**Background**

Regional water utilities overhaul their own pumps and restore the flared steel inlet rings with sprayed metal. Spraying by hand gives uneven coats and keeps people in dust and glare. The utilities want a six-axis robot arm on a floor track that carries a twin-wire arc spray gun, with a turntable for the work. They buy by tender and test every stated figure on site.

**Goals**

- Payload 20 kg at the tool flange; repeatability 0.1 mm.
- Reach at least 1,700 mm from the swing axis to the flange; swing at least 270°.
- Track travel at least 2,400 mm, covered in 8 s or less.
- Rings have a 250 mm bore, a 5 mm flange and a rim up to 440 mm across. The rim passes the gun at 1.2 m/s or more.
- Wire feed up to 20 m/min.
- The utility's fitters change the gun's wear parts with ordinary hand tools.

**Constraints**

- 200 cells a year.
- Track at most 3,800 mm long, on concrete up to 10 mm out of level.
- Cell at most 1,000 kg without its cabinets.
- The turntable rolls through a 900 mm door and loads at a height of 600 to 800 mm.
- Existing supplies: 220 V, 6.2 kVA for the arm; 380 V, 16 A for the turntable; 300 A at 40 V for the arc; two 2 mm wires; air at 6 bar, 3 m³/min. Control cabinet, arc source and extraction stand apart.
- Tool flange to ISO 9409-1-50-4-M6.
- Metal dust: IP50 for the arm, IP54 for the wrist.
- If power fails, every arm axis holds. Swing, shoulder and elbow end at stops that survive full drive torque. An emergency stop also ends arc, feed, air and turntable.
- The maker builds machines, with machining, sheet metal, welding, painting and assembly in house, and the trade's usual founders, forges, moulders, gear cutters, heat treaters, platers and drive suppliers.

**Design reasoning**

## What loads the arm

The worst hold is a level arm with 20 kg at the flange. I estimate 32 kg for the lower arm, 27 kg for the elbow, 13 kg for forearm and fork, and 5 kg for the wrist.

- Shoulder (J2): (32×0.37 + 27×0.80 + 13×1.33 + 5×1.6 + 20×1.72) × 9.81 ≈ 910 N m.
- Elbow (J3): (27×0.07 + 13×0.6 + 5×0.87 + 20×0.99) × 9.81 ≈ 330 N m.

The links are 170 mm out to the shoulder, then 730, 825 (100 above the elbow axis) and 165 mm. Stretched, they put the flange about 1,895 mm from the swing axis.

## Three choices that set the layout

| Question | Chosen | Alternative, and why it loses |
|---|---|---|
| Swing drive (J1) | Hollow reducer, motor beside it | With the motor on the axis the harness loops outside: 310° at 160 mm radius needs 0.87 m of slack |
| Wrist bend (J5) | Motor in the fork's root, with a belt | A 128 mm motor on the axis makes the wrist over 300 mm wide, against 200 |
| Bed | Hollow section, 10 mm wall | A 20 mm wall adds about 280 kg and takes the cell past 1,000 kg |

## Seven drives, need against supply

| Axis | Need | Motor and ratio | Rated / peak |
|---|---|---|---|
| J1 | 157 kg m² to 122°/s in 0.35 s: 955 N m | 11.5 N m, 147:1 | 980 / 2,450 N m |
| J2 | 910 N m | 11.5 N m, 111:1 | 1,020 / 2,550 N m |
| J3 | 330 N m | 3.18 N m, 153:1 | 412 / 1,029 N m |
| J4, forearm roll | 45 N m | 1.27 N m, 65.9:1 | 63 / 189 N m |
| J5 | 45 N m | 1.27 N m, 60:1 | 51 / 127 N m |
| J6, tool roll | 6 kg gun with its shield and hanger, 0.3 m off axis: 18 N m | 0.64 N m, 50:1 | 24 / 72 N m |
| Track | 300 kg at 2 m/s²: 600 N | 3.18 N m, 20:1, 60 mm pinion | 1,900 / 5,700 N |

J4 and J5 are figured with the payload's centre 50 mm beyond the flange and on its axis; 100 mm off the axis, each needs (20×0.237 + 5×0.045) × 9.81 ≈ 49 N m. J1 to J3 use cycloidal reducers and the wrist strain wave units, each with the bearings that carry its link. Every servo has a brake.

Twelve M12 screws hold the lower arm to J2. At 40 kN each and a friction of 0.15 they carry 40,000 × 0.15 × 0.684 m = 4,100 N m, above J2's peak.

## Stops that take peak torque

J1's stop is a 25 mm steel pin, 152 mm from the axis: 2,450 / 0.152 = 16 kN, which bends it with 16,000 × 20 / 1,530 ≈ 210 MPa. J2 meets doweled blocks at 143 mm with 18 kN. J3's 16 mm pin takes 8.4 kN at 123 mm. Polyurethane pads or sleeves soften all three.

## A straight track on a rough floor

Flat bars are welded to the tube, then milled and tapped. On the far side, rack and rail lie against one 22 mm rib, so they run parallel. At peak the pinion pushes the rack against that rib with 5.7 × tan 20° = 2.1 kN.

Ten hollow M30 screws level the bed, and an M16 screw through each draws it onto its pad. I estimate 6.5 kN of lift at one foot when J2 hits its stop. The pad levers this to 6.5 × 135 / 35 = 25 kN on its M20 anchor.

## Two live wires in one gun

The wires are the arc's two poles, so body and roller hubs are acetal, and head and levers phenolic laminate. Each lever turns 113 N of spring into 113 × 70 / 33 = 240 N on its wire. A 60° groove doubles that to 480 N on its flanks, so at a friction of 0.15 the roller pulls 72 N. The motor gives 2 / 0.018 / 2 = 56 N per wire.

Current enters each contact tube through a copper block. The tube's 6 mm neck carries 300 / 24 = 12.5 A/mm², so all the air is led past it to a 7 mm mouth.

## Turntable

1.2 m/s needs 52 rpm at 440 mm, but a rim hardly wider than the bore needs 1.2 × 60 / (π × 0.25) = 92 rpm. The geared motor gives 100 rpm and 21 N m; at 60 rpm, rims under 382 mm would be too slow. Platter, hub and a 6.5 kg ring have at most 0.4 kg m², which 4 N m bring to speed in a second. Three clamps centre the ring by its bore and hold its flange.

## Pieces, materials and processes

| Pieces | Material | Process, and what it asks |
|---|---|---|
| Base, turret | Ductile iron | Sand cast, milled; they don't load J2, so stiffness comes first |
| Lower arm, elbow, forearm, fork, wrist body | Aluminium A356 | Cored sand castings, T6; draft, and 3 to 5 mm of stock on most machined faces. Iron is 2.6 times as heavy, and J2 has only 110 N m to spare |
| Pinions, gears | 16MnCr5 | Hobbed, case-hardened; hubs below the tooth roots |
| Carriage, J6 adapter | Aluminium 6061 | Milled from plate |
| Motor plates of J3 and J4, pulleys, J4 band, cable sleeves | Aluminium 6061 | Turned |
| Tool flange, trunnion, feed rollers | C45 | Turned |
| Bed, feet, hose bars, table cabinet | S235 | Sawn, or laser-cut and folded, then welded |
| Spray shield; gun hanger and plate | Aluminium 5052; S235 | Laser-cut; the hanger bent |
| Four covers | ABS | Injection moulded, 2.8 mm wall, 6 to 24° of draft on the outer walls |
| Gun body, hubs; head, levers | Acetal; laminate | Milled or turned |
| Contact parts; nozzle; air cap | Copper; brass; stainless steel | Turned |
| Gaskets | Silicone | Cut from 1 mm sheet |

At 200 a year, sand casting suits the hollow links. Two hundred sets is little for moulding, so the covers need no side actions.

Bought: servos, reducers, rails, rack, connectors, seals, castors and switchgear.

## Leads and hoses

The harness rises through a 52 mm tube in J1 and runs inside the lower arm; the leads of J5 and J6 pass J4 through a sleeve. J6's leads wind round the trunnion. The gun's hoses hang from a 700 mm bar on the elbow. The trunk cables trail over the floor in one sleeve, whose loop pays out the travel.

## Building and servicing

1. Anchor and level the bed; fit rack, rails, carriage and track drive.
2. Join turret, J1 reducer and base, and bolt them down.
3. Add J2, its stops and the lower arm.
4. Fit the elbow, complete with its J3 and J4 drives.
5. Fit forearm, fork and wrist. The J5 motor plate slides to tension the belt.
6. Close the covers; add bars and gun; wheel in the turntable.

J1 to J4 have grease plugs. Paired holes take a pin or gauge to zero each axis.

## Check against the brief

| Target | Verdict |
|---|---|
| 20 kg | Met at the flange, up to the motors' rated speeds. With the load's centre 50 mm beyond the flange and 100 mm off its axis, J2 needs about 925 of 1,020 N m and J5 49 of 51, on estimated masses. That stays open until the links are weighed and the sums redone; J5 may need a stronger drive |
| 0.1 mm repeatability | To be tested |
| Reach, swing | Met: 1,895 mm, 310° |
| Travel, time | Met: 2,681 mm in about 6 s |
| Rim speed | Met: 2.30 m/s at 440 mm, and 1.31 m/s even at the 250 mm bore |
| Wire feed | Speed met: about 22 m/min; whether 56 N per wire overcomes the liners' drag isn't shown, and has to be worked out with the energy chain |
| Wear parts | Met: rollers and contact tubes need hex keys, though the rollers and then the head must come off to free a tube; the air cap unscrews and is changed with its pressed-in nozzle |
| 200 a year | The processes suit the number; the shop's hours per cell have yet to be added up before release |
| Track length, floor | Met: 3,443 mm; the feet raise the bed 16 mm |
| Mass | Estimated at 835 to 920 kg without the energy chain and ramp named below; to be weighed with them |
| Door, loading height | Met: 800 mm with castors turned out; 713 mm |
| Arm supply | Too close to call, even with a cap: at full power the seven motors total 6.6 kW at their shafts, over 6.2 kVA before any losses, so the controller holds what the amplifiers together feed them to 3.8 kW. At an efficiency of 0.95 and a power factor of 0.7, both estimated, that draws 3.8 / 0.95 / 0.7 = 5.7 kVA and leaves 0.5 kVA for brakes and controls. The cap may slow moves of several axes at once; the draw is to be measured before delivery, and the cap lowered if it exceeds 6.2 kVA |
| Turntable supply | Met: 0.25 kW motor |
| Arc and air | 300 A to be tested for heating; air met by estimate, 2.6 m³/min |
| Tool flange | Met: four M6 on a 50 mm circle, 31.5 mm recess, 6 mm pin |
| IP50, IP54 | To be tested |
| Holding, stops, emergency stop | Brakes and stops provided; to be tested with the cabinet |

Weak spots:

- The controller holds J2 to 162°/s, as 163°/s would ask 3,015 rpm of a 3,000 rpm motor. Torque falls above 1,500 rpm.
- The wrist axes have software limits only.
- The floor sleeve can be tripped over, so a floor that is safe to walk on is missed. Before release, an energy chain along the bed must carry the trunk cables and the gun's hoses and wire liners instead, with a ramp over the fixed leads that still lie on the floor; its mass, its room beside the feet and the wires' drag in it have to be worked out.
- The turntable stands only on braked castors, so its place must be checked after each move.

The model still has the floor sleeve; the energy chain and the ramp are not in it yet.

design.py (build123d, millimetres) builds the pieces and their assembly, and ends with product, the parts list, where each made piece names the folder of its shop programs. Its other words: bodies: what moves as one, the first standing still; joins: how the copies of a body hold; joints: a tree, each at 0 in the pose drawn; stops: copies that meet at the end of a range; couples: gears, screws, belts and cables; cables: drawn only; order: each copy with the way it comes from, and how far; show: about six seconds of the product at work; stands: false if it is held, hung or bolted down; mounted: what a wall, door or bench holds; prop: only held or worked on; yearly: how many are made in a year; spec: the ratings, loads, sizes and flows of such a product; drives: what moves each axis; tools: tool points with their payload; tolerances: datums, sizes and fits that matter, by piece. Part 1 of 6:

FILE: design.py
"""Six-axis thermal spray robot on a floor track, with its arc spray gun and turntable."""

import math
from bisect import bisect
from collections import namedtuple
from functools import cache
from itertools import accumulate

from build123d import *


# ---------------------------------------------------------------- axes
BASE_Z = 305            # floor to the underside of the base
SHOULDER_X, SHOULDER_Z = 170, 495
ARM_LENGTH = 730
ELBOW_RISE = 100
FOREARM_LENGTH = 825
FLANGE_X = 165
POSE = dict(J1=-126.5, J2=4, J3=0.5, J4=23, J5=93, J6=-16)

# Each link has its own frame: x forward, y to the robot's left, z up.
BASE = Pos(0, 0, BASE_Z) * Rot(0, 0, 90)
TURRET = BASE * Rot(0, 0, POSE["J1"])
ARM = TURRET * Pos(SHOULDER_X, 0, SHOULDER_Z) * Rot(0, POSE["J2"], 0)
ELBOW = ARM * Pos(0, 0, ARM_LENGTH) * Rot(0, POSE["J3"], 0)
FOREARM = ELBOW * Pos(0, 0, ELBOW_RISE) * Rot(POSE["J4"], 0, 0)
WRIST = FOREARM * Pos(FOREARM_LENGTH, 0, 0) * Rot(0, POSE["J5"], 0)
FLANGE = WRIST * Pos(FLANGE_X, 0, 0) * Rot(POSE["J6"], 0, 0)

CUT = Mode.SUBTRACT
DRAFT = 1.5     # on cast walls, unless another is given


# ---------------------------------------------------------------- planes and features
def up(z, x=0, y=0):
    return Plane((x, y, z), (1, 0, 0), (0, 0, 1))


def down(z, x=0, y=0):
    return Plane((x, y, z), (1, 0, 0), (0, 0, -1))


def right(y, x=0, z=0):
    return Plane((x, y, z), (1, 0, 0), (0, -1, 0))


def left(y, x=0, z=0):
    return Plane((x, y, z), (1, 0, 0), (0, 1, 0))


def front(x, y=0, z=0):
    return Plane((x, y, z), (0, 1, 0), (1, 0, 0))


def back(x, y=0, z=0):
    return Plane((x, y, z), (0, 1, 0), (-1, 0, 0))


def polar(r, angle):
    return r * math.cos(math.radians(angle)), r * math.sin(math.radians(angle))


def circle_of(count, d, start=0.0):
    return [polar(d / 2, start + 360 * k / count) for k in range(count)]


def corners(w, h):
    return [(w / 2, h / 2), (-w / 2, h / 2), (-w / 2, -h / 2), (w / 2, -h / 2)]


def outline(points):
    """A face through points (x, y) or (x, y, corner radius)."""
    spots, runs = [Vector(p[0], p[1]) for p in points], []
    for k, p in enumerate(points):
        here = spots[k]
        if len(p) < 3 or not p[2]:
            runs.append([here])
            continue
        a, b = (spots[k - 1] - here).normalized(), (spots[(k + 1) % len(spots)] - here).normalized()
        half = math.radians(a.get_angle(b)) / 2
        leg = p[2] / math.tan(half)
        runs.append([here + a * leg, here + (a + b).normalized() * (p[2] / math.sin(half) - p[2]), here + b * leg])
    edges = []
    for run, following in zip(runs, runs[1:] + runs[:1]):
        if len(run) == 3:
            edges.append(Edge.make_three_point_arc(*run))
        if (run[-1] - following[0]).length > 1e-6:
            edges.append(Edge.make_line(run[-1], following[0]))
    face = Face(Wire(edges))
    return face if face.normal_at().Z > 0 else -face


def hull(circles, grow=0.0):
    """The belt line round circles (x, y, r), listed anticlockwise."""
    circles, ways, edges = [(Vector(x, y), r + grow) for x, y, r in circles], [], []
    for (a, ra), (b, rb) in zip(circles, circles[1:] + circles[:1]):
        ways.append(math.degrees(math.atan2(b.Y - a.Y, b.X - a.X) - math.acos((ra - rb) / (b - a).length)))
    for k, (c, r) in enumerate(circles):
        sweep, (n, rn) = (ways[k] - ways[k - 1]) % 360, circles[(k + 1) % len(circles)]
        edges.append(Edge.make_three_point_arc(*(c + polar(r, ways[k - 1] + sweep * t) for t in (0, 0.5, 1))))
        edges.append(Edge.make_line(c + polar(r, ways[k]), n + polar(rn, ways[k])))
    return Face(Wire(edges))


def oblong(w, h, r=0, x=0, y=0):
    return outline([(x + u, y + v, r) for u, v in corners(w, h)])


def disc(d, x=0, y=0):
    return Face(Wire.make_circle(d / 2, up(0, x, y)))


def prism(sketch, plane, height, draft=0.0, edge=0.0):
    """The sketch raised from the plane (sunk, if height is negative), with draft and a rounded far edge."""
    face, way = plane * sketch, plane.z_dir * height
    if draft:
        solid = Solid.extrude_taper(face if height > 0 else -face, way, draft)
    else:
        solid = Solid.extrude(face, way)
    if edge:
        solid = solid.fillet(edge, solid.faces().sort_by(Axis(plane.origin, way))[-1].edges())
    return solid


def pad(sketch, plane, height, draft=0.0, edge=0.0, mode=Mode.ADD):
    if draft or edge:
        add(prism(sketch, plane, height, draft, edge), mode=mode)
    else:
        extrude(plane * sketch, height, dir=plane.z_dir, mode=mode)


def pocket(sketch, plane, depth, draft=0.0, edge=0.0):
    pad(sketch, plane, -depth, draft, edge, CUT)


def half_section(profile, plane):
    """The profile (diameter, height[, corner radius]) drawn beside the plane's normal."""
    return Plane(plane.origin, plane.x_dir, -plane.y_dir) * outline([(p[0] / 2, *p[1:]) for p in profile])


def turned(profile, plane=Plane.XY, mode=Mode.ADD):
    revolve(half_section(profile, plane), Axis(plane.origin, plane.z_dir), mode=mode)


def round_body(profile, plane=Plane.XY):
    return Solid.revolve(half_section(profile, plane), 360, Axis(plane.origin, plane.z_dir))


def ring(outside, inside, z0, z1):
    return [(inside, z0), (outside, z0), (outside, z1), (inside, z1)]


def block(x0, x1, y0, y1, z0, z1):
    return Solid.make_box(x1 - x0, y1 - y0, z1 - z0, up(z0, x0, y0))


def one(builder):
    """The finished piece, as a single solid."""
    (solid,) = builder.part.solids()
    return solid


# ---------------------------------------------------------------- sculpted bodies
def section(x, y0, y1, z0, z1, n, mid, slope, side):
    """The outline across X at x: y0 to y1 wide at height mid, z0 to z1 high. n: 2 an ellipse, 3 full, 6 nearly square; (above, below) if they differ. Both halves lean in from mid by slope, the draft."""
    y, half, edges = (y0 + y1) / 2, (y1 - y0) / 2, []
    for high, power in zip((z1 - mid, z0 - mid), n if isinstance(n, tuple) else (n, n)):
        if abs(high) < 1e-6:
            edges.append(Edge.make_line((x, y1, mid), (x, y0, mid)))
            continue
        lean = min(slope * abs(high), 0.6 * half)
        turns = [k * math.pi / 400 for k in range(401)]
        rise = [abs(math.sin(t)) ** (2 / power) if 0 < k < 400 else 0 for k, t in enumerate(turns)]
        fine = [Vector(x, y + (half - lean * r) * math.copysign(abs(math.cos(t)) ** (2 / power), math.cos(t)), mid + high * r) for t, r in zip(turns, rise)]
        run = [0, *accumulate((b - a).length for a, b in zip(fine, fine[1:]))]
        spots = [(bisect(run, s := run[-1] * k / 12) - 1, s) for k in range(1, 12)]
        points = [fine[0], *(fine[i] + (fine[i + 1] - fine[i]) * ((s - run[i]) / (run[i + 1] - run[i])) for i, s in spots), fine[-1]]
        ways = [Vector(0, -lean, way * high).normalized() * (run[-1] / 12) for way in (1, -1)]
        edges.append(Edge.make_spline(points, ways, parameters=list(range(13)), scale=False))
    return Wire([edges[side < 0], Edge.make_line((x, y0, mid), (x, y1, mid))] if side else edges)


def rounded(s, depth, how):
    """Rows that close the end s over depth: a "dome", a barrel about "y" or "z" (which narrows at its tip, for draft), or "flat" with an edge of that radius."""
    x, y0, y1, z0, z1, n, mid = s
    y, out = (y0 + y1) / 2, []
    for f in (0.12, 0.2, 0.3, 0.4, 0.5, 0.6, 0.7, 0.8, 0.87, 0.93, 0.97, 0.99, 1):
        fy, fz = {"dome": (f, f), "y": (1, f), "z": (f, 1 - (1 - f) ** 4 * 1.3), "flat": (1, 1)}[how]
        edge = abs(depth) * (1 - f) * (how == "flat")
        out.append((x + depth * (1 - math.sqrt(1 - f * f)), y + (y0 - y) * fy + edge, y + (y1 - y) * fy - edge, mid + (z0 - mid) * fz + edge, mid + (z1 - mid) * fz - edge, n, mid))
    return out


def even(rows):
    """Rows at even steps, on curves that pass through the given ones and never overshoot them: a loft through uneven sections bulges."""
    flat = [(*r[:5], *(r[5] if isinstance(r[5], tuple) else (r[5], r[5])), r[6]) for r in rows]
    steps = [math.hypot(b[0] - a[0], max(abs(v - u) for u, v in zip(a[1:5], b[1:5]))) for a, b in zip(flat, flat[1:])]
    rates = [[(v - u) / h for u, v in zip(a, b)] for a, b, h in zip(flat, flat[1:], steps)]
    slopes = [rates[0], *([2 * p * q / (p + q) if p * q > 0 else 0 for p, q in zip(a, b)] for a, b in zip(rates, rates[1:])), rates[-1]]
    out, count = [], min(max(round(sum(steps) / 15), 20), 40)
    for i in range(count):
        s, k = i * sum(steps) / (count - 1), 0
        while k < len(steps) - 1 and s > steps[k]:
            s, k = s - steps[k], k + 1
        t, h = s / steps[k], steps[k]
        r = [(1 + 2 * t) * (1 - t) ** 2 * a + t * (1 - t) ** 2 * h * p + t * t * (3 - 2 * t) * b + t * t * (t - 1) * h * q for a, b, p, q in zip(flat[k], flat[k + 1], slopes[k], slopes[k + 1])]
        out.append((*r[:5], (r[5], r[6]), r[7]))
    return out


def laid(rows, wall, start, end, past):
    rows = [(*r[:5], r[5] if len(r) > 5 else 2.5, r[6] if len(r) > 6 else (r[3] + r[4]) / 2) for r in rows]
    if wall:
        slope = lambda k, i: (rows[min(k + 1, len(rows) - 1)][i] - rows[max(k - 1, 0)][i]) / (rows[min(k + 1, len(rows) - 1)][0] - rows[max(k - 1, 0)][0])
        rows = [(r[0], *(r[i] + wall * math.hypot(1, slope(k, i)) * (1 if i % 2 else -1) for i in range(1, 5)), *r[5:]) for k, r in enumerate(rows)]
    for way, how in ((1, start), (-1, end)):
        first, rest = (rows[0], rows[1:]) if way > 0 else (rows[-1], rows[-2::-1])
        first = (first[0] + way * (wall if how else -past * bool(wall)), *first[1:])
        rows = ((rounded(first, way * max(how[0] - wall, 1), how[1]) if how else [first]) + rest)[::way]
    return even(rows)


def body(rows, wall=0.0, start=None, end=None, side=0, past=1.0, draft=1.5, at=Plane.XY):
    """A smooth solid along X through rows (x, y0, y1, z0, z1, n, mid); n and mid may be left off; mid = z0 (a flat bottom) is for solid bodies with square or dome ends only.
    start, end: (depth, "dome", "y", "z" or "flat") closes that end inside the first or last x, round or with an edge radius, and the next row lies further in than depth; None cuts it square and leaves it open.
    With wall: the room inside, which runs past an open end. side: 1 or -1 gives only what lies above or below mid; a room then reaches 1 past it, so that a half shell is the one less the other. at: where X, Y and Z lie."""
    rows = [(*r[:6], r[6] - side * bool(wall)) for r in laid(rows, wall, start, end, past)]
    near = [(rows[max(k - 1, 0)], rows[min(k + 1, len(rows) - 1)]) for k in range(len(rows))]
    steep = [min(math.hypot(1, max(abs(b[1] - a[1]), abs(b[2] - a[2])) / (b[0] - a[0])), 4) for a, b in near]
    return Solid.make_loft([at * section(*r, math.tan(math.radians(draft)) * s, side) for r, s in zip(rows, steep)])


# ---------------------------------------------------------------- machined features
PITCH = {3: 0.5, 4: 0.7, 5: 0.8, 6: 1.0, 8: 1.25, 10: 1.5, 12: 1.75, 14: 2.0, 16: 2.0, 20: 2.5, 30: 1.5, 36: 1.5}     # M30 and M36 are fine threads
TAP_DRILL = {3: 2.5, 4: 3.3, 5: 4.2, 6: 5.0, 8: 6.8, 10: 8.5, 12: 10.2, 14: 12.0, 16: 14.0, 20: 17.5, 30: 28.5, 36: 34.5}
CLEARANCE = {3: 3.4, 4: 4.5, 5: 5.5, 6: 6.6, 8: 9.0, 10: 11.0, 12: 13.5, 14: 15.5, 16: 17.5}
POINT = 0.5 / math.tan(math.radians(70))    # height of a 140 degree drill point, in diameters
JIG_POINT = 0.5 / math.tan(math.radians(59))
STOCK = 3                                   # machining stock on castings
GASKET, GASKET_FITTED = 1, 0.8              # silicone sheet

# The plane of a feature lies on the finished face and looks out of the metal.
Holes = namedtuple("Holes", "plane spots d depth thread length sink over reamed point", defaults=(0, 0, 0, 0, False, POINT))
Seat = namedtuple("Seat", "plane d depth cored over lead", defaults=(0, 0, 0, 0))
Flat = namedtuple("Flat", "plane sketch over walls", defaults=(STOCK, False))
Spigot = namedtuple("Spigot", "plane d height outside lead", defaults=(0.6,))
BackFace = namedtuple("BackFace", "plane d bore")


def tapped(plane, spots, size, length):
    return Holes(plane, spots, TAP_DRILL[size], length + 3 * PITCH[size], size, length)


def tapped_through(plane, spots, size, wall):
    return Holes(plane, spots, TAP_DRILL[size], wall + 4 * PITCH[size], size, wall + 2.2 * PITCH[size])


def clear(plane, spots, size, wall, sink=0, over=0):
    """Clearance holes; sink is the diameter of a counterbore that comes down through over to the plane."""
    return Holes(plane, spots, CLEARANCE[size], wall + 1, sink=sink, over=over)


def reamed(plane, spots, d, depth, point=POINT):
    return Holes(plane, spots, d, depth, reamed=True, point=point)


def dowel_slot(plane, d, depth):
    """Beside a pilot, a dowel only clocks the joint, so its slot is 2 longer along the plane's y, toward the pilot."""
    half = d / 2 + 0.01
    return Flat(plane.offset(-depth), hull([(0, -1, half), (0, 1, half)]), depth, {5: 3.175, 6: 4.763, 8: 6.35, 10: 7.938}[d])


def zero_hole(plane, depth=8, d=6):
    """Each axis has a pair of these, one on either link; at its zero a pin, or a gauge with two pins, drops into both."""
    return reamed(plane, [(0, 0)], d, depth, JIG_POINT)


def pilot_drill(h):
    return round(h.d - (0.5 if h.d > 13 else 0.2), 1) if h.reamed else h.d


def drill_profile(h):
    drill = pilot_drill(h)
    depth = h.depth + 2 * h.reamed
    steps = [(h.sink, h.over + 1), (h.sink, 0)] if h.sink else []
    top = 0 if h.sink else h.over
    if not drill:
        return [(0, steps[0][1]), *steps, (0, 0)]
    if h.thread:
        steps += [(h.thread, top), (h.thread, -h.length), (drill, -h.length)]
    elif h.reamed:
        end = depth - 0.1 if h.point == JIG_POINT else h.depth      # in the jig the reamer follows the drill down
        steps += [(h.d, top), (h.d, -end), (drill, -end)]
    else:
        steps += [(drill, top)]
    return [(0, steps[0][1]), *steps, (drill, -depth), (0, -depth - h.point * drill)]


def machine(*features):
    """Cuts faces, seats and holes, in the order given."""
    for f in features:
        if isinstance(f, Holes):
            tool = round_body(drill_profile(f))
            add([f.plane.location * Pos(*spot) * tool for spot in f.spots], mode=CUT)
        elif isinstance(f, Seat):
            mouth = [(f.d + 2 * f.lead, f.over), (f.d + 2 * f.lead, 0), (f.d, -f.lead)] if f.lead else [(f.d, f.over)]
            turned([(0, f.over), *mouth, (f.d, -f.depth), (0, -f.depth)], f.plane, CUT)
        elif isinstance(f, Flat):
            pad(f.sketch, f.plane, f.over + 0.5, mode=CUT)
        elif isinstance(f, Spigot):
            turned([(f.d, 0), (f.outside, 0), (f.outside, f.height + 1), (f.d - 2 * f.lead, f.height + 1), (f.d - 2 * f.lead, f.height), (f.d, f.height - f.lead)], f.plane, CUT)
        else:
            turned(ring(f.d, 0, 0, BACK_CUTTER), f.plane, CUT)


BACK_CUTTER = 5     # width of the back-facing cutter


def heads(holes, lift=0.0):
    """Where the screws of a hole pattern bear."""
    return [holes.plane.location * Pos(x, y, lift) for x, y in holes.spots]


def threads(*patterns):
    return [{"male": False, "d": h.thread, "pitch": PITCH[h.thread], "from": h.plane.from_local_coords((x, y, 0)), "to": h.plane.from_local_coords((x, y, -h.length))}
            for h in patterns if isinstance(h, Holes) and h.thread for x, y in h.spots]


def both_ways(sketch, plane, above, below, edge=0.0):
    """A boss with draft on either side of the parting."""
    pad(sketch, plane, above, DRAFT, edge)
    pad(sketch, plane, -below, DRAFT, edge)


ROOF_DRAFT = 1.2


def roof(plane, pull, half, span=400, stock=STOCK):
    """What lies beyond the stock on a face that stands along the pull: the stock rises toward the parting, for draft."""
    slope = math.tan(math.radians(ROOF_DRAFT))
    ridge, wide = stock + half * slope, half + 60
    sketch = outline([(-wide, ridge - wide * slope), (0, ridge), (wide, ridge - wide * slope), (wide, ridge + 80), (-wide, ridge + 80)])
    across = Plane(plane.origin, pull, Vector(pull).cross(plane.z_dir))
    return prism(sketch, across.offset(-span / 2), span)


def gear_outline(module, teeth, backlash):
    """Involute teeth of 20 degrees, the first on +x."""
    pitch = module * teeth / 2
    base, tip, root = pitch * math.cos(math.radians(20)), pitch + module, pitch - 1.25 * module
    involute = lambda r: math.degrees(math.sqrt(max(r * r / base / base - 1, 0)) - math.acos(min(base / r, 1)))
    half = lambda r: math.degrees((math.pi * module / 2 - backlash) / 2 / pitch) + involute(pitch) - involute(r)
    low, edges = max(base, root), []
    for k in range(teeth):
        a, step = 360 * k / teeth, 360 / teeth
        flank = lambda side: [polar(r, a + side * half(r)) for r in (low, (low + tip) / 2, tip)]
        edges += [Edge.make_three_point_arc(*flank(-1)), Edge.make_three_point_arc(flank(-1)[2], polar(tip, a), flank(1)[2]), Edge.make_three_point_arc(*flank(1)[::-1])]
        gap = [polar(root, a + half(low)), polar(root, a + step / 2), polar(root, a + step - half(low))]
        edges.append(Edge.make_three_point_arc(*gap))
        if low > root:
            edges += [Edge.make_line(flank(1)[0], gap[0]), Edge.make_line(gap[2], polar(low, a + step - half(low)))]
    return Face(Wire(edges))


KEYS = {10: (3, 1.4), 14: (5, 2.3), 19: (6, 2.8), 22: (6, 2.8), 32: (10, 3.3), 35: (10, 3.3), 45: (8, 2.4)}    # DIN 6885: shaft, key width, depth in the hub; 45 is hollow and takes a low key


def keyway(shaft, z0, z1):
    width, depth = KEYS[shaft]
    add(block(0, shaft / 2 + depth, -width / 2, width / 2, z0, z1), mode=CUT)


def key(shaft, z0, z1, bore=0):
    width, depth = KEYS[shaft]
    add(block(bore / 2, shaft / 2 + depth - 0.3, -width / 2, width / 2, z0, z1))


def set_screw_hole(hub, bore, z, size):
    return tapped_through(left(hub / 2, 0, z), [(0, 0)], size, (hub - bore) / 2)


def bored(d, z0, z1, lead=0.6):
    """The inside of a turned profile, from z1 back to z0, with a lead-in at each mouth."""
    return [(d + 2 * lead, z1), (d, z1 - lead), (d, z0 + lead), (d + 2 * lead, z0)]


# ---------------------------------------------------------------- catalogue sizes of the drives
Servo = namedtuple("Servo", "frame spigot lip circle screw flange shaft reach length plug")
SERVO_130 = Servo(130, 110, 6, 145, 8, 12, 22, 55, 180, 26)
SERVO_80 = Servo(80, 70, 3, 90, 6, 8, 19, 35, 170, 14)
SERVO_60 = Servo(60, 50, 3, 70, 5, 7, 14, 30, 128, 11)
SERVO_60_SHORT = SERVO_60._replace(length=106, plug=4)

# Reducers stand on their mounting face, with the output toward +z.
Cycloid = namedtuple("Cycloid", "pilot lip flange thick body end hub face circle count screw hollow")
RV_100C = Cycloid(210, 10, 250, 35, 210, 48, 176, 55, 233, 14, 10, 86)
RV_110E = Cycloid(204, 14, 244, 18, 204, 55, 170, 61, 226, 12, 12, 40)
RV_40E = Cycloid(160, 10, 190, 18, 160, 46, 130, 52, 175, 16, 8, 34)
Wave = namedtuple("Wave", "pilot lip flange thick body end hub face circle count screw shaft")
WAVE_32 = Wave(113, 10, 138, 12, 107, 34, 80, 40, 125, 12, 6, 45)
WAVE_25 = Wave(107, 10, 86, 14, 86, 14, 63, 22, 96, 10, 5, 14)
WAVE_20 = Wave(72, 8, 93, 24, 72, 33, 56, 38, 82, 8, 4, 26)

J1_OUTPUT = circle_of(9, 142)
J2_OUTPUT = [polar(r, a + side * spread) for a in (90, 210, 330) for r, spread in ((68, 10), (46, 15)) for side in (1, -1)]
J3_OUTPUT = [(44, 0), (-44, 0), *corners(84, 60)]
J2_DOWEL, J3_DOWEL = (10, -60), (8, -45)    # diameter, and place between the output's screws
J2_WASHER, J3_WASHER = (20, 13, 0, 2), (24, 15, 0, 2.5)     # ISO 7092, hardened
J4_OUTPUT = circle_of(8, 60, 22.5)
J5_OUTPUT = circle_of(8, 44, 22.5)
J6_OUTPUT = [polar(22, a + side * 17) for a in (90, 180, 270) for side in (1, -1)]


def motor_spots(servo):
    return circle_of(4, servo.circle, 45)


def case_spots(unit):
    return circle_of(unit.count, unit.circle, 90 if unit is RV_110E else 180 / unit.count)


# ---------------------------------------------------------------- base
FOOT, FOOT_THICK, FOOT_HOLES = 390, 24, 320
BELL_TOP, DECK_UNDER = 190, 160
J1_FACE = 240                                   # underside of the turret
J1_UNIT = down(J1_FACE)
BOX_X, BOX_WIDE, BOX_TOP, BOX_MIDDLE = -257, 214, 176, 92
BOX_FACE = back(BOX_X, 0, BOX_MIDDLE)
BOX_SCREWS = corners(190, 132)
TUBE_SEAT = 66
BOX_HALF, BOX_DRAFT, SERVICE_X, SERVICE_Z = BOX_WIDE / 2 + 3, 1, -172, 90
SERVICE_SEAT = Plane(Pos(SERVICE_X, -BOX_HALF, -STOCK) * Rot(-BOX_DRAFT, 0, 0) * right(0, 0, SERVICE_Z + STOCK).location)
SERVICE_SIZE, SERVICE_WINDOW, SERVICE_SCREWS = (94, 72, 5), (64, 44, 10), corners(80, 58)
SERVICE_THICK, SERVICE_WALL = 3.04, 11
J1_DRAIN_AT, J1_ZERO_X, J1_LUG_TOP = polar(52, -30), -162, BOX_TOP + 59     # the drain is reached through the service window
BASE_DRILLINGS = {
    "service cover holes": tapped_through(SERVICE_SEAT, SERVICE_SCREWS, 5, SERVICE_WALL),
    "grease drain": tapped_through(down(DECK_UNDER, *J1_DRAIN_AT), [(0, 0)], 8, J1_FACE - RV_100C.face - DECK_UNDER),
    "earth hole": tapped(down(DECK_UNDER, 0, 48), [(0, 0)], 6, 10),
    "zero hole": zero_hole(up(J1_LUG_TOP, J1_ZERO_X)),
}
BASE_DOWELS = reamed(up(FOOT_THICK), corners(220, 352), 8, FOOT_THICK + STOCK + 1)
BASE_CUTS = {
    "underside": Flat(down(0), oblong(FOOT + 76, FOOT + 6, 0, -32) - disc(310)),
    "screw face": Seat(down(DECK_UNDER), 170, 0, 60, STOCK),
    "reducer screw holes": clear(down(DECK_UNDER), J1_OUTPUT, 12, BELL_TOP - DECK_UNDER),
    "top": Flat(up(BELL_TOP), disc(250) - disc(170)),
    "reducer pilot": Seat(up(BELL_TOP), RV_100C.hub, BELL_TOP - J1_FACE + RV_100C.face, 60, STOCK, 1),
    "tube seat": Seat(up(J1_FACE - RV_100C.face), TUBE_SEAT, 29, 60, 0, 1),
    "foot holes": clear(down(0), corners(FOOT_HOLES, FOOT_HOLES), 16, 38),
    "foot screw seats": Holes(up(24), corners(FOOT_HOLES, FOOT_HOLES), 0, 0, sink=30, over=14),
    "box face": Flat(BOX_FACE, oblong(BOX_WIDE + 10, BOX_TOP + 14, 0, 0, -2) - oblong(150, 100, 14), 6),
    "plate screw holes": tapped(BOX_FACE, BOX_SCREWS, 5, 10),
}


@cache
def base_skin():
    with BuildPart() as p:
        pad(oblong(FOOT, FOOT, 34), up(-STOCK), FOOT_THICK + STOCK, DRAFT, 4)
        turned([(0, 20), (373, 20), (372, 28), (256, 75, 130), (244, BELL_TOP + STOCK), (0, BELL_TOP + STOCK)])
        for x, y in corners(FOOT_HOLES, FOOT_HOLES):
            pad(disc(56, x, y), up(18), 18, 8, 3)
        pad(oblong(180, 2 * BOX_HALF, 8, BOX_X - STOCK - 3 + 90), up(-STOCK), BOX_TOP + STOCK, BOX_DRAFT, 5)
        for x in (J1_ZERO_X, J1_ZERO_X - 30):      # J1 stop lug, with its rib
            pad(oblong(24, 90, 10, x), up(BOX_TOP - 5), J1_LUG_TOP - BOX_TOP + 5, 3, 7)
        pad(oblong(26, 76, 6, -177), up(BOX_TOP - 5), 48, 3)
    return one(p)


@cache
def base_core():
    with BuildPart() as p:
        turned([(0, -30), (326, -30), (330, -STOCK), (322, 35), (236, 78, 130), (226, DECK_UNDER - STOCK, 8), (60, DECK_UNDER - STOCK), (60, BELL_TOP + STOCK), (58, 215), (0, 215)])
        pad(oblong(172, 124, 14, 0, BOX_MIDDLE), front(BOX_X - 30), 200)
        pad(oblong(196, 150, 14, 0, 89), front(BOX_X + 18), 130)
        pad(oblong(*SERVICE_WINDOW), SERVICE_SEAT.offset(-SERVICE_WALL - 4), SERVICE_WALL + 14)
    return one(p)


def make_base():
    with BuildPart() as p:
        add(base_skin())
        add(base_core(), mode=CUT)
        machine(*BASE_CUTS.values(), BASE_DOWELS, *BASE_DRILLINGS.values())
    return one(p)


PLATE_THICK = 4.76
CONNECTOR_AT, CONNECTOR_HOLE = (14, 8), (108, 36)   # cut-out of a size 24B heavy-duty connector
CONNECTOR_SCREWS = tapped_through(up(PLATE_THICK, *CONNECTOR_AT), corners(130, 32), 4, PLATE_THICK)
BOARD_AT, BOARD_SIZE = (0, -40), (150, 34)
BOARD_HOLES, HOLDER_X = [(-70, 0), (0, 0), (70, 0)], 9
HOLDER_HOLES = [(HOLDER_X + 2.75, 6), (HOLDER_X + 49.23, -6)]      # of the AA cell's holder
STANDOFF, BOARD_THICK = 12 - PLATE_THICK, 1.6
STANDOFF_HOLES = [(BOARD_AT[0] + x, BOARD_AT[1] + y) for x, y in BOARD_HOLES]
STANDOFF_SEATS = Holes(up(PLATE_THICK), STANDOFF_HOLES, 4.2, PLATE_THICK + 1)
PLATE_OUTLINE = (BOX_WIDE - 4, 156, 6)


def connector_plate_outline():
    holes = [disc(CLEARANCE[5], *s) for s in BOX_SCREWS]
    return oblong(*PLATE_OUTLINE) - oblong(*CONNECTOR_HOLE, 2, *CONNECTOR_AT) - holes


def make_connector_plate():
    with BuildPart() as p:
        pad(connector_plate_outline(), up(0), PLATE_THICK)
        machine(CONNECTOR_SCREWS, STANDOFF_SEATS)
    return one(p)


def plate_gasket_outline():
    return oblong(*PLATE_OUTLINE) - oblong(174, 126, 15) - [disc(CLEARANCE[5], *s) for s in BOX_SCREWS]


def make_plate_gasket():
    return make_flat(plate_gasket_outline(), GASKET)


def service_cover_outline():
    return oblong(*SERVICE_SIZE) - [disc(CLEARANCE[5], *s) for s in SERVICE_SCREWS]


def make_service_cover():
    return make_flat(service_cover_outline(), SERVICE_THICK)


def service_gasket_outline():
    return service_cover_outline() - oblong(*SERVICE_WINDOW)


def make_service_gasket():
    return make_flat(service_gasket_outline(), GASKET)


def make_battery_board():
    with BuildPart() as p:
        pad(oblong(*BOARD_SIZE) - [disc(3.2, *s) for s in BOARD_HOLES] - [disc(2.64, *s) for s in HOLDER_HOLES], up(0), BOARD_THICK)
    return one(p)


# ---------------------------------------------------------------- J1 gears and cable tube
BACKLASH = 0.05     # in modules
J1_MODULE, J1_GEAR_TEETH, J1_PINION_TEETH = 2, 88, 22
J1_MOTOR_ANGLE, J1_MOTOR_Z, J1_GEAR_Z = 115, 328, 274
J1_MOTOR_AT = polar(J1_MODULE * (J1_GEAR_TEETH + J1_PINION_TEETH) / 2, J1_MOTOR_ANGLE)
J1_MOTOR = Plane((*J1_MOTOR_AT, J1_MOTOR_Z), (*polar(1, J1_MOTOR_ANGLE + 180), 0), (0, 0, -1))
J1_GEAR_WIDE, J1_GEAR_SPOTS = 22, circle_of(6, 98)
J1_GEAR_PILOT, J1_GEAR_RECESS = 112, 3      # centres the gear on the rim of the reducer's centre gear
J1_BEARING = (80, 100, 10)      # 6816
J1_BEARING_Z = 300
J1_GEAR_PROFILE = [(180, 0), (180, J1_GEAR_WIDE), (84, J1_GEAR_WIDE), (84, 26), (80, 26), (80, 35.4), (78.8, 36), *bored(70, J1_GEAR_RECESS, 36),
                   (J1_GEAR_PILOT, J1_GEAR_RECESS), (J1_GEAR_PILOT, 0.6), (J1_GEAR_PILOT + 1.2, 0)]
J1_GEAR_HOLES = clear(up(17), J1_GEAR_SPOTS, 5, 17 - J1_GEAR_RECESS, 10, J1_GEAR_WIDE - 17)
J1_PINION_WIDE = 24
J1_PINION_PROFILE = [(38, 0), (38, 16), (48, 16), (48, 16 + J1_PINION_WIDE), *bored(22, 0, 16 + J1_PINION_WIDE)]
J1_PINION_HOLE = set_screw_hole(38, 22, 8, 6)
TUBE_INSIDE, TUBE_GROMMET_Z = 52, DECK_UNDER + 6
TUBE_PROFILE = [(TUBE_SEAT - 1.2, 0), (TUBE_SEAT + 0.09, 1), (TUBE_SEAT + 0.09, 25), (70, 25), (70, 28), (60, 28), (60, 174), (58, 178), (54, 178), (TUBE_INSIDE, 177), (TUBE_INSIDE, 1), (54, 0)]


def make_gear(profile, module, teeth, z0, z1, *holes, shaft=0):
    with BuildPart() as p:
        turned(profile)
        pad(disc(module * (teeth + 4)) - gear_outline(module, teeth, BACKLASH * module), up(z0), z1 - z0, mode=CUT)
        machine(*holes)
        if shaft:
            keyway(shaft, -1, 60)
    return one(p)


def make_turned(profile, *holes):
    with BuildPart() as p:
        turned(profile)
        machine(*holes)
    return one(p)


def make_j1_gear():
    return make_gear(J1_GEAR_PROFILE, J1_MODULE, J1_GEAR_TEETH, 0, J1_GEAR_WIDE, J1_GEAR_HOLES)


def make_j1_pinion():
    return make_gear(J1_PINION_PROFILE, J1_MODULE, J1_PINION_TEETH, 16, 16 + J1_PINION_WIDE, J1_PINION_HOLE, shaft=22)


def make_j1_cable_tube():
    return make_turned(TUBE_PROFILE)


# ---------------------------------------------------------------- turret
DRUM, DRUM_LEFT, J2_FACE, J2_MOTOR_Y = 256, 72, -15, 45
J2_UNIT = right(J2_FACE, SHOULDER_X, SHOULDER_Z)
J2_MOTOR = right(J2_MOTOR_Y, SHOULDER_X, SHOULDER_Z)
J2_MOTOR_SEAT = left(J2_MOTOR_Y, SHOULDER_X, SHOULDER_Z)
J1_MOTOR_SEAT = Plane(J1_MOTOR.origin, J1_MOTOR.x_dir, (0, 0, 1))
DECK_TOP, DECK_HALF, EYE_Z, J1_BUFFER_X = 336, 190, SHOULDER_Z + 141, 152
SHOULDER_OUTLINE = [(SHOULDER_X, SHOULDER_Z, DRUM / 2), (82, 310, 30), (146, 260, 30)]
STOP_RADIUS, STOP_BLOCK, STOP_PAD = 143, (70, 28, 46), (30, 28, 34)
STOP_SPOTS, STOP_DOWEL_X = [(-12, 0), (24, 0)], 6
J1_PIN, J1_PIN_IN, J1_EAR_TOP = (25, 60), 28, J1_FACE + 11      # 16 kN at J1's peak torque bend the pin with 210 MPa
PIN_GRIP = 0.03     # the holes of the stop pins are reamed so much under size


def stop_plane(angle, way):
    """The seat of a J2 stop, at an angle from upright; its pad looks along -x."""
    along = Vector(math.cos(math.radians(angle)), 0, -math.sin(math.radians(angle))) * way
    out = Vector(math.sin(math.radians(angle)), 0, math.cos(math.radians(angle)))
    return Plane(J2_UNIT.origin + out * STOP_RADIUS + along * STOP_PAD[0] / 2, along, (0, -1, 0))


def on_deck(x, y, turn=0):
    """A seat on the turret's deck, which falls away from the parting."""
    z = DECK_TOP - 4 + (DECK_HALF - abs(y)) * math.tan(math.radians(ROOF_DRAFT))
    return Plane(Pos(x, y, z) * Rot(-math.copysign(ROOF_DRAFT, y), 0, 0) * Rot(0, 0, turn))


STOP_PLANES = [stop_plane(172, 1), stop_plane(-97, -1)]
CLIP_HOLE, CLIP_POST = tapped(on_deck(26, -88), [(0, 0)], 6, 12), 55
LEAD_CLIP_PLANES = [on_deck(-88, -56, -90), on_deck(50, 110, 135)]      # for the leads of J1 and J2
LEAD_CLIP_HOLES = [tapped(plane, [(0, 0)], 6, 10) for plane in LEAD_CLIP_PLANES]
J1_GREASE_HOLES = tapped_through(up(DECK_TOP + 2), [(-70, -60), (50, -78)], 8, DECK_TOP + 1 - J1_BEARING_Z)
J2_GREASE_HOLES = tapped_through(J2_MOTOR_SEAT.offset(STOCK), [(0, -81), (0, 81)], 10, 23 + STOCK)
TURRET_ZERO_HOLES = [zero_hole(down(J1_FACE, J1_ZERO_X), J1_EAR_TOP + 1 - J1_FACE), zero_hole(up(SHOULDER_Z + DRUM / 2, SHOULDER_X, 28))]
TURRET_CUTS = {
    "underside": Flat(down(J1_FACE), disc(296) + oblong(80, 110, 20, 150, -20) + oblong(50, 50, 10, J1_ZERO_X + 6) - disc(190), 6.5),
    "J1 pilot": Seat(J1_UNIT, RV_100C.pilot, RV_100C.lip + 2, 196, 6.5, 1),
    "gear bearing seat": Seat(down(J1_BEARING_Z), J1_BEARING[1] + 0.03, J1_BEARING[2], 58, 2),      # G7: the outer ring slides in, with retaining compound
    "inner ring relief": Seat(down(J1_BEARING_Z + 10), 92, 2, 58),
    "seal seat": Seat(down(J1_BEARING_Z + 12), 80, 8, 58, 0, 1),
    "tube bore": Seat(down(J1_BEARING_Z + 20), 64, 22),
    "J1 screw holes": tapped(J1_UNIT, case_spots(RV_100C), 10, 17.5),
    "stop pin hole": reamed(J1_UNIT, [(J1_BUFFER_X, 0)], J1_PIN[0] - PIN_GRIP, J1_PIN_IN),
    "J1 motor corners": Holes(J1_MOTOR_SEAT, motor_spots(SERVO_130), 0, 0, sink=32, over=9),
    "J1 motor face": Seat(J1_MOTOR_SEAT, 158, 0, 104, 8),
    "J1 motor pilot": Seat(J1_MOTOR_SEAT, SERVO_130.spigot, 9, 104, 0, 1),
    "J1 motor holes": tapped(J1_MOTOR_SEAT, motor_spots(SERVO_130), 8, 15),
    "J2 face": Seat(J2_UNIT, 250, 0, 198, STOCK),
    "J2 pilot": Seat(J2_UNIT, RV_110E.pilot, RV_110E.lip + 2, 198, 0, 1),
    "J2 screw holes": tapped(J2_UNIT, case_spots(RV_110E), 12, 20),
    **{f"stop seat {k + 1}": Flat(plane, oblong(STOP_BLOCK[0] + 10, STOP_BLOCK[1] + 4, 7), STOCK, 11.113) for k, plane in enumerate(STOP_PLANES)},
    **{f"stop holes {k + 1}": tapped(plane, STOP_SPOTS, 10, 17.5) for k, plane in enumerate(STOP_PLANES)},
    **{f"stop dowel hole {k + 1}": reamed(plane, [(STOP_DOWEL_X, 0)], 12, 15) for k, plane in enumerate(STOP_PLANES)},
    "lifting eye": Holes(right(-13, SHOULDER_X, EYE_Z), [(0, 0)], 14, 22),
    "J2 motor corners": Holes(J2_MOTOR_SEAT, motor_spots(SERVO_130), 0, 0, sink=42, over=STOCK + 1),
    "J2 motor face": Seat(J2_MOTOR_SEAT, 148, 0, 104, STOCK),
    "J2 motor pilot": Seat(J2_MOTOR_SEAT, SERVO_130.spigot, 9, 104, 0, 1),
    "J2 motor holes": tapped(J2_MOTOR_SEAT, motor_spots(SERVO_130), 8, 15),
}


@cache
def turret_skin():
    pull = (0, 1, 0)
    shelf = prism(hull([(0, 0, 128), (-41, 102, 84)]), up(250), 95).cut(roof(down(260), pull, DECK_HALF, stock=0))
    with BuildPart() as p:
        turned([(0, 228), (290, 228), (290, 249), (264, 261), (264, 345), (0, 345)])
        add(shelf)
        add(roof(up(DECK_TOP - 4), pull, DECK_HALF, stock=0), mode=CUT)
        fillet([e for e in p.edges() if e.bounding_box().min.Z > DECK_TOP - 6 and e.bounding_box().size.Y > 1], 6)
        web = outline([(-122, 320), (150, 320), (150, 590), (38, 590, 40)]) - oblong(84, 72, 28, -4, DECK_TOP + 39)
        both_ways(web, right(0), 14, 3)
        both_ways(hull(SHOULDER_OUTLINE), right(0), -J2_FACE - 1, DRUM_LEFT)
        pocket(hull(SHOULDER_OUTLINE, -13) & oblong(400, 300, 0, SHOULDER_X, 492), right(DRUM_LEFT), -30, 3)
        add(prism(outline([(DRUM_LEFT, 440), (DRUM_LEFT + 10, 440), (DRUM_LEFT + 10, 225), (30, 225)]), front(135), 200), mode=CUT)
        pad(disc(192), J2_MOTOR_SEAT.offset(-8), 8 + STOCK, 5)
        pad(disc(DRUM - 8), J2_UNIT.offset(-2), 2 + STOCK, 10)
        for plane in STOP_PLANES:
            pad(oblong(STOP_BLOCK[0] + 18, STOP_BLOCK[1] + 12, 11), plane.offset(J2_FACE), STOCK - J2_FACE, DRAFT)
        pad(oblong(STOP_BLOCK[0] + 10, STOP_BLOCK[1] + 6, 11), STOP_PLANES[1].offset(J2_FACE), -16, 5, 4)      # backs the rear stop's screws
        pad(oblong(50, 12, 5, 185, 312), right(-10), 40, DRAFT, 3)      # ledge under the front stop
        both_ways(oblong(52, 48, 10, J1_BUFFER_X, 254), right(0), 26, 26, 4)      # boss of the J1 stop pin
        both_ways(outline([(-120, 228), (-120, J1_EAR_TOP), (J1_ZERO_X - 12, J1_EAR_TOP, 4), (J1_ZERO_X - 12, 228)]), right(0), 18, 18)      # ear over the base's lug
        both_ways(hull([(SHOULDER_X, EYE_Z, 17), (SHOULDER_X, EYE_Z - 25, 26)]), right(0), 12, 6)
        add(roof(down(J1_FACE), pull, 145), mode=CUT)
    return one(p)


@cache
def turret_cores():
    with BuildPart() as gears:
        turned([(0, 196), (198, 212), (198, 266), (228, 274, 6), (228, J1_BEARING_Z + 1, 6), (58, J1_BEARING_Z + 1), (58, DECK_TOP - 8), (0, DECK_TOP - 8)])
        turned([(0, 270), (104, 270, 8), (104, DECK_TOP + 22), (0, DECK_TOP + 32)], up(0, *J1_MOTOR_AT))
    with BuildPart() as drum:
        turned([(0, 28), (196, 28), (198, STOCK), (198, -22), (180, -24), (180, -37, 8), (104, -37), (104, -63), (102, -88), (0, -88)], J2_UNIT)
    return one(gears), one(drum)


def make_turret():
    with BuildPart() as p:
        add(turret_skin())
        add(turret_cores(), mode=CUT)
        machine(J1_GREASE_HOLES, J2_GREASE_HOLES, CLIP_HOLE, *LEAD_CLIP_HOLES, *TURRET_CUTS.values(), *TURRET_ZERO_HOLES)
    return one(p)


STOP_HOLES = clear(up(STOP_BLOCK[2] - 11), STOP_SPOTS, 10, STOP_BLOCK[2] - 11, 17, 11)
STOP_DOWEL_HOLE = reamed(down(0), [(STOP_DOWEL_X, 0)], 12, 16)
STOP_PAD_SEAT = back(-STOP_BLOCK[0] / 2, 0, 27)
STOP_PAD_HOLE = tapped(STOP_PAD_SEAT, [(0, 0)], 6, 11)


def make_j2_stop_block():
    with BuildPart() as p:
        pad(oblong(*STOP_BLOCK[:2]), up(0), STOP_BLOCK[2])
        machine(STOP_HOLES, STOP_DOWEL_HOLE, STOP_PAD_HOLE)
    return one(p)


# ---------------------------------------------------------------- lower arm
ALONG_ARM = Plane((0, 0, 0), (0, 0, 1), (0, 1, 0))
ARM_PARTING = -148
ARM_ROWS = [(z, rear, ahead, outer, inner, (5, 4), ARM_PARTING) for z, rear, ahead, outer, inner in [
    (-102, -102, 102, -166, -122), (20, -101, 99, -190, -122), (110, -98, 74, -203, -126), (220, -98, 46, -200, -128), (360, -98, 28, -194, -124),
    (500, -90, 30, -188, -118), (620, -82, 48, -183, -114), (710, -80, 76, -176, -114), (810, -80, 80, -162, -114)]]
ARM_ROOM_ROWS = [(z, rear, ahead, outer, inner, (4, 3), (outer + inner) / 2) for z, rear, ahead, outer, inner in [
    (40, -62, 42, -182, -135), (110, -78, 52, -191, -137), (220, -86, 34, -188, -138), (360, -86, 16, -182, -134), (500, -78, 18, -176, -128),
    (620, -62, 28, -172, -132), (690, -46, 30, -169, -136)]]
ARM_FLUTES = [[(z, x - w, x + w, y - 16, y + depth, 2, y - 6) for z, x, w, y, depth in rows] for rows in (
    [(175, 22, 6, -202, -2), (240, 12, 14, -199, 7), (360, -2, 13, -194, 7), (500, 0, 13, -188, 7), (585, 8, 6, -185, -2)],
    [(175, -64, 6, -202, -2), (240, -66, 14, -199, 7), (360, -67, 13, -194, 7), (500, -60, 13, -188, 7), (585, -54, 6, -185, -2)])]
J2_OUTPUT_Y, J3_FACE = J2_FACE - RV_110E.face, -62
J3_OUTPUT_Y = J3_FACE - RV_40E.face
LOWER_FLOOR, UPPER_FLOOR, J3_PIN_Z = -118, -132, ARM_LENGTH - 123
ARM_TIES, TIE_SPOTS, TIE_WALL = [right(-199, -18, 108), right(-178, -18, 645)], [(-22, 0), (22, 0)], 8.3
CLAMP_PADS = [right(-207, -22, 152), right(-189, -22, 606)]
J3_PIN, J3_PIN_IN, J3_PIN_Y = (16, 40), 26, -100      # 8.4 kN at J3's peak torque bend the pin with 180 MPa
J2_LUG, J2_LUG_Z, J2_LUG_TIP, J3_ZERO_Z = (50, 44, 8), STOP_RADIUS + 7, -28, 102
REAR_BAR_SEAT, REAR_BAR_SPOTS = left(-112, -35, 555), [(-12, 0), (12, 0)]
BAR_FOOT_SPOTS = [(-11, 0), (11, 0)]
ARM_GREASE_HOLES = [h for y, z, floor in ((J2_OUTPUT_Y, 0, LOWER_FLOOR), (J3_OUTPUT_Y, ARM_LENGTH, UPPER_FLOOR - STOCK)) for h in (
    Holes(left(y, 0, z), [(0, 0)], 18, 4, over=4 + STOCK, point=JIG_POINT), tapped_through(left(y - 4, 0, z), [(0, 0)], 8, y - 4 - floor))]
ARM_ZERO_HOLES = [zero_hole(up(J2_LUG_Z + J2_LUG[1] / 2, 0, -45), 10), zero_hole(left(-118, 0, ARM_LENGTH + J3_ZERO_Z), 40)]
ARM_CUTS = {
    "J2 boss": Flat(left(J2_OUTPUT_Y + 4), disc(200)),
    "J2 pilot": Seat(left(J2_OUTPUT_Y + 4), RV_110E.hub, 4, 0, 0, 1),
    "stop pin face": Seat(left(J3_PIN_Y, 0, J3_PIN_Z - 2), 56, 0, 0, STOCK),
    "bar seat": Seat(REAR_BAR_SEAT, 54, 0, 0, STOCK),
    "J3 boss": Flat(left(J3_OUTPUT_Y + 4, 0, ARM_LENGTH), disc(156)),
    "J3 pilot": Seat(left(J3_OUTPUT_Y + 4, 0, ARM_LENGTH), RV_40E.hub, 4, 0, 0, 1),
    "stop pin hole": reamed(left(J3_PIN_Y, 0, J3_PIN_Z), [(0, 0)], J3_PIN[0] - PIN_GRIP, J3_PIN_IN),
    "J2 dowel slot": dowel_slot(left(J2_OUTPUT_Y, 0, J2_DOWEL[1]), J2_DOWEL[0], J2_DOWEL[0] + 1),
    "J3 dowel slot": dowel_slot(left(J3_OUTPUT_Y, 0, ARM_LENGTH + J3_DOWEL[1]), J3_DOWEL[0], J3_DOWEL[0] + 1),
    "J2 screw holes": clear(right(LOWER_FLOOR + 12), J2_OUTPUT, 12, 30, 21, 13),
    "J3 screw holes": clear(right(UPPER_FLOOR, 0, ARM_LENGTH), J3_OUTPUT, 14, 18, 25, STOCK + 1),
    **{f"tie holes {k + 1}": clear(plane, TIE_SPOTS, 6, 14, 12, 6) for k, plane in enumerate(ARM_TIES)},
    "gate face": Flat(down(-98, 0, -136), oblong(70, 68), 5),      # a flat where the runner comes off
    "bar holes": tapped(REAR_BAR_SEAT, REAR_BAR_SPOTS, 6, 11.5),
}


@cache
def arm_skin():
    with BuildPart() as p:
        add(body(ARM_ROWS, start=(102, "z"), end=(80, "z"), at=ALONG_ARM))
        add([body(rows, at=ALONG_ARM) for rows in ARM_FLUTES], mode=CUT)
        pad(disc(198), left(ARM_PARTING + 2), J2_OUTPUT_Y + 4 + STOCK - ARM_PARTING - 2, DRAFT)
        pad(disc(152), left(-135, 0, ARM_LENGTH), J3_OUTPUT_Y + 4 + STOCK + 135, 3)
        pad(oblong(*J2_LUG), left(-140, 0, J2_LUG_Z), J2_LUG_TIP + 140, DRAFT, 4)       # J2 stop lug: 45 MPa at J2's peak torque, where its web ends
        pad(outline([(-21, -J2_LUG_Z, 6), (21, -J2_LUG_Z, 6), (40, -70, 6), (-40, -70, 6)]), left(-140), 64, DRAFT, 3)
        pad(oblong(46, 32, 12), left(-135, 0, J3_PIN_Z - 1), J3_PIN_Y + STOCK + 135, 3)
        pad(disc(50), REAR_BAR_SEAT.offset(-16), 16 + STOCK, 5)
        both_ways(oblong(24, 44, 8, 0, ARM_LENGTH + J3_ZERO_Z - 12), right(ARM_PARTING), 8, 30, 2)      # lug of the J3 zero hole
        for plane in CLAMP_PADS:
            pad(oblong(62, 22, 10.5), plane.offset(-11), 11, 12, 2)
    return one(p)


@cache
def arm_prints():
    return [round_body([(0, 0), (168, 0, 3), (172, 30), (170, 105), (0, 105)], right(LOWER_FLOOR)),
            round_body([(0, STOCK), (136, STOCK, 2), (139, 16), (137, 70), (0, 70)], right(UPPER_FLOOR, 0, ARM_LENGTH))]


@cache
def arm_core():
    with BuildPart() as p:
        add(body(ARM_ROOM_ROWS, at=ALONG_ARM))
        add(arm_prints())
        pad(oblong(44, 36, 12), right(-122, 0, J3_PIN_Z), 16, 5, mode=CUT)      # backs the stop pin's hole
    return one(p)


def make_lower_arm():
    with BuildPart() as p:
        add(arm_skin())
        add(arm_core(), mode=CUT)
        machine(*ARM_GREASE_HOLES, *ARM_CUTS.values(), *ARM_ZERO_HOLES)
    return one(p)


# ---------------------------------------------------------------- elbow
ELBOW_ROWS = [(x, low, high, -half, half, n, 0) for x, low, high, half, n in [
    (-92, -10, 60, 66, 3), (-55, -55, 110, 84, 3.2), (0, -80, 168, 92, 3.4), (50, -72, 216, 94, 3.4), (90, -50, 236, 93, 3.4),
    (135, -14, 238, 90, 3.2), (180, 12, 224, 85, 2.8), (232, 21, 196, 79, 2.3)]]
ELBOW_ROOM_ROWS = [(x, low, high, -half, half, n, 0) for x, low, high, half, n in [
    (-40, -30, 108, 76, 3), (0, -50, 152, 83, 3.2), (50, -50, 203, 86, 3.4), (90, -34, 226, 85, 3.4), (125, -10, 229, 83, 3.2), (157, 12, 224, 80, 3)]]
GEAR_ROOM_ROWS = [(x, low, high, -half, half, n, 0) for x, low, high, half, n in [(172, 22, 215, 76, 2.7), (187, 25, 209, 74, 2.6), (202, 27, 202, 72, 2.5)]]
HOOD, HOOD_LEFT, BARREL_RIGHT = [(0, 0, 110), (10, 50, 88)], 130, -98
HATCH = Plane((-10, 0, 168), (1, 0, 1), (-1, 0, 1))
HATCH_OUTLINE = [(-35, 0, 76), (45, 0, 60)]
HATCH_SCREWS = [(-35 + x, y) for x, y in (polar(69.5, 125), polar(69.5, -125))] + [(45 + x, y) for x, y in (polar(53.5, 55), polar(53.5, -55))]
CAP_SEAT = left(HOOD_LEFT)
CAP_OUTLINE = [(x, -z, r - 4) for x, z, r in HOOD]
CAP_SCREWS = [polar(99, 40), polar(99, 140)] + [(10 + x, y - 50) for x, y in (polar(77, -40), polar(77, -140))]
J3_UNIT = right(J3_FACE)
J3_PLATE_THICK, J3_PLATE_HIGH = 18, 32
J3_MOTOR = J3_UNIT.offset(-J3_PLATE_HIGH)
RING_SPOTS = circle_of(6, 200, 0)
J4_FACE, BULKHEAD_X = 222, 160
J4_UNIT = front(J4_FACE, 0, ELBOW_RISE)
J4_MODULE, J4_GEAR_TEETH, J4_PINION_TEETH = 1.25, 58, 44
J4_MOTOR_Z = ELBOW_RISE + J4_MODULE * (J4_GEAR_TEETH + J4_PINION_TEETH) / 2
J4_PLATE_SEAT, J4_PLATE_THICK, J4_PLATE_SPOTS = back(BULKHEAD_X, 0, J4_MOTOR_Z), 8, corners(30, 74)
J4_MOTOR = Plane((BULKHEAD_X - J4_PLATE_THICK, 0, J4_MOTOR_Z), (0, 0, -1), (1, 0, 0))
GLAND = right(-96, 60, 144)
GLAND_SPOTS = circle_of(4, 76)
TOP_PAD = up(246, 96)
TOP_FEET = (-46, 46)
ELBOW_CLAMP_HOLES = Holes(right(-36), circle_of(4, 140), 6.6, 38)     # for the mill's clamping screws
J4_DRAIN = tapped_through(down(13, 187), [(0, 0)], 8, 13)._replace(over=2)
ELBOW_ZERO_HOLES = [zero_hole(right(BARREL_RIGHT, 0, J3_ZERO_Z)), zero_hole(up(236, 166))]

ELBOW_CUTS = {
    "barrel face": Flat(right(BARREL_RIGHT), disc(222) - disc(180)),
    "J3 seat": Seat(right(BARREL_RIGHT), RV_40E.flange, J3_FACE + J3_PLATE_THICK - BARREL_RIGHT, 156, 0, 1),
    "J3 screw holes": tapped(J3_UNIT.offset(-J3_PLATE_THICK), case_spots(RV_40E), 8, 16),
    "ring holes": tapped(right(BARREL_RIGHT), RING_SPOTS, 4, 8),
    "gland face": Seat(GLAND, 96, 0, 0, STOCK),
    "gland bore": Seat(GLAND, 50, 30, 0, 0, 1),
    "gland holes": tapped(GLAND, GLAND_SPOTS, 4, 8.5),
    "cap face": Flat(CAP_SEAT, hull(CAP_OUTLINE, 4) - hull(CAP_OUTLINE, -20)),
    "cap holes": tapped(CAP_SEAT, CAP_SCREWS, 4, 8),
    "J4 face": Flat(J4_UNIT, hull([(0, 0, 88), (0, 40, 80)]) - disc(100), 5),
    "J4 pilot": Seat(J4_UNIT, WAVE_32.pilot, WAVE_32.lip + 2, 106, 0, 1),
    "sleeve face": Seat(front(BULKHEAD_X + 10, 0, ELBOW_RISE), 84, 0, 0, 2),
    "sleeve bore": Seat(front(BULKHEAD_X + 10, 0, ELBOW_RISE), 30, 14, 0, 0, 0.6),
    "J4 screw holes": tapped(J4_UNIT, case_spots(WAVE_32), 6, 12),
    "grease hole": tapped_through(J4_UNIT, [(0, 85)], 8, 22),
    "motor plate face": Seat(J4_PLATE_SEAT, 94, 0, 54, STOCK),
    "motor plate pilot": Seat(J4_PLATE_SEAT, 60, 13, 54, 0, 1),
    "motor plate holes": tapped_through(J4_PLATE_SEAT, J4_PLATE_SPOTS, 5, 12),
    "top pad": Flat(TOP_PAD, oblong(56, 140), 5),
    "bar holes": tapped(TOP_PAD, [(0, y + u) for y in TOP_FEET for u, _ in BAR_FOOT_SPOTS], 6, 9),
    "hatch face": Flat(HATCH, hull(HATCH_OUTLINE, 2) - hull(HATCH_OUTLINE, -16), 5),
    "hatch holes": tapped(HATCH, HATCH_SCREWS, 4, 8),
}


@cache
def elbow_skin():
    pull = (0, 1, 0)
    collar = prism(hull(HATCH_OUTLINE), HATCH.offset(-62), 72).cut(roof(HATCH, pull, 76))
    with BuildPart() as p:
        add(body(ELBOW_ROWS, at=Plane.XZ))
        add(roof(J4_UNIT, pull, 80), mode=CUT)
        pad(hull(HOOD), right(0), -HOOD_LEFT - STOCK, DRAFT)
        pad(hull(HOOD), right(0), 30, 8, 12)
        pad(disc(219), right(0), STOCK - BARREL_RIGHT, 1.1)
        add(collar)
        pad(disc(100), GLAND.offset(-40), 40 + STOCK, 6)
        both_ways(oblong(48, 50, 5, TOP_PAD.origin.X, TOP_PAD.origin.Z + 5 - 25), right(0), 66, 66, 3)
        both_ways(oblong(36, 36, 5, 166, 218), right(0), 34, 34, 3)
        for angle in (146, -1):     # J3 stop lugs
            pad(hull([(*polar(100, angle), 16), (*polar(117, angle), 9)]), right(0), -BARREL_RIGHT - 1, DRAFT, 3)
    return one(p)
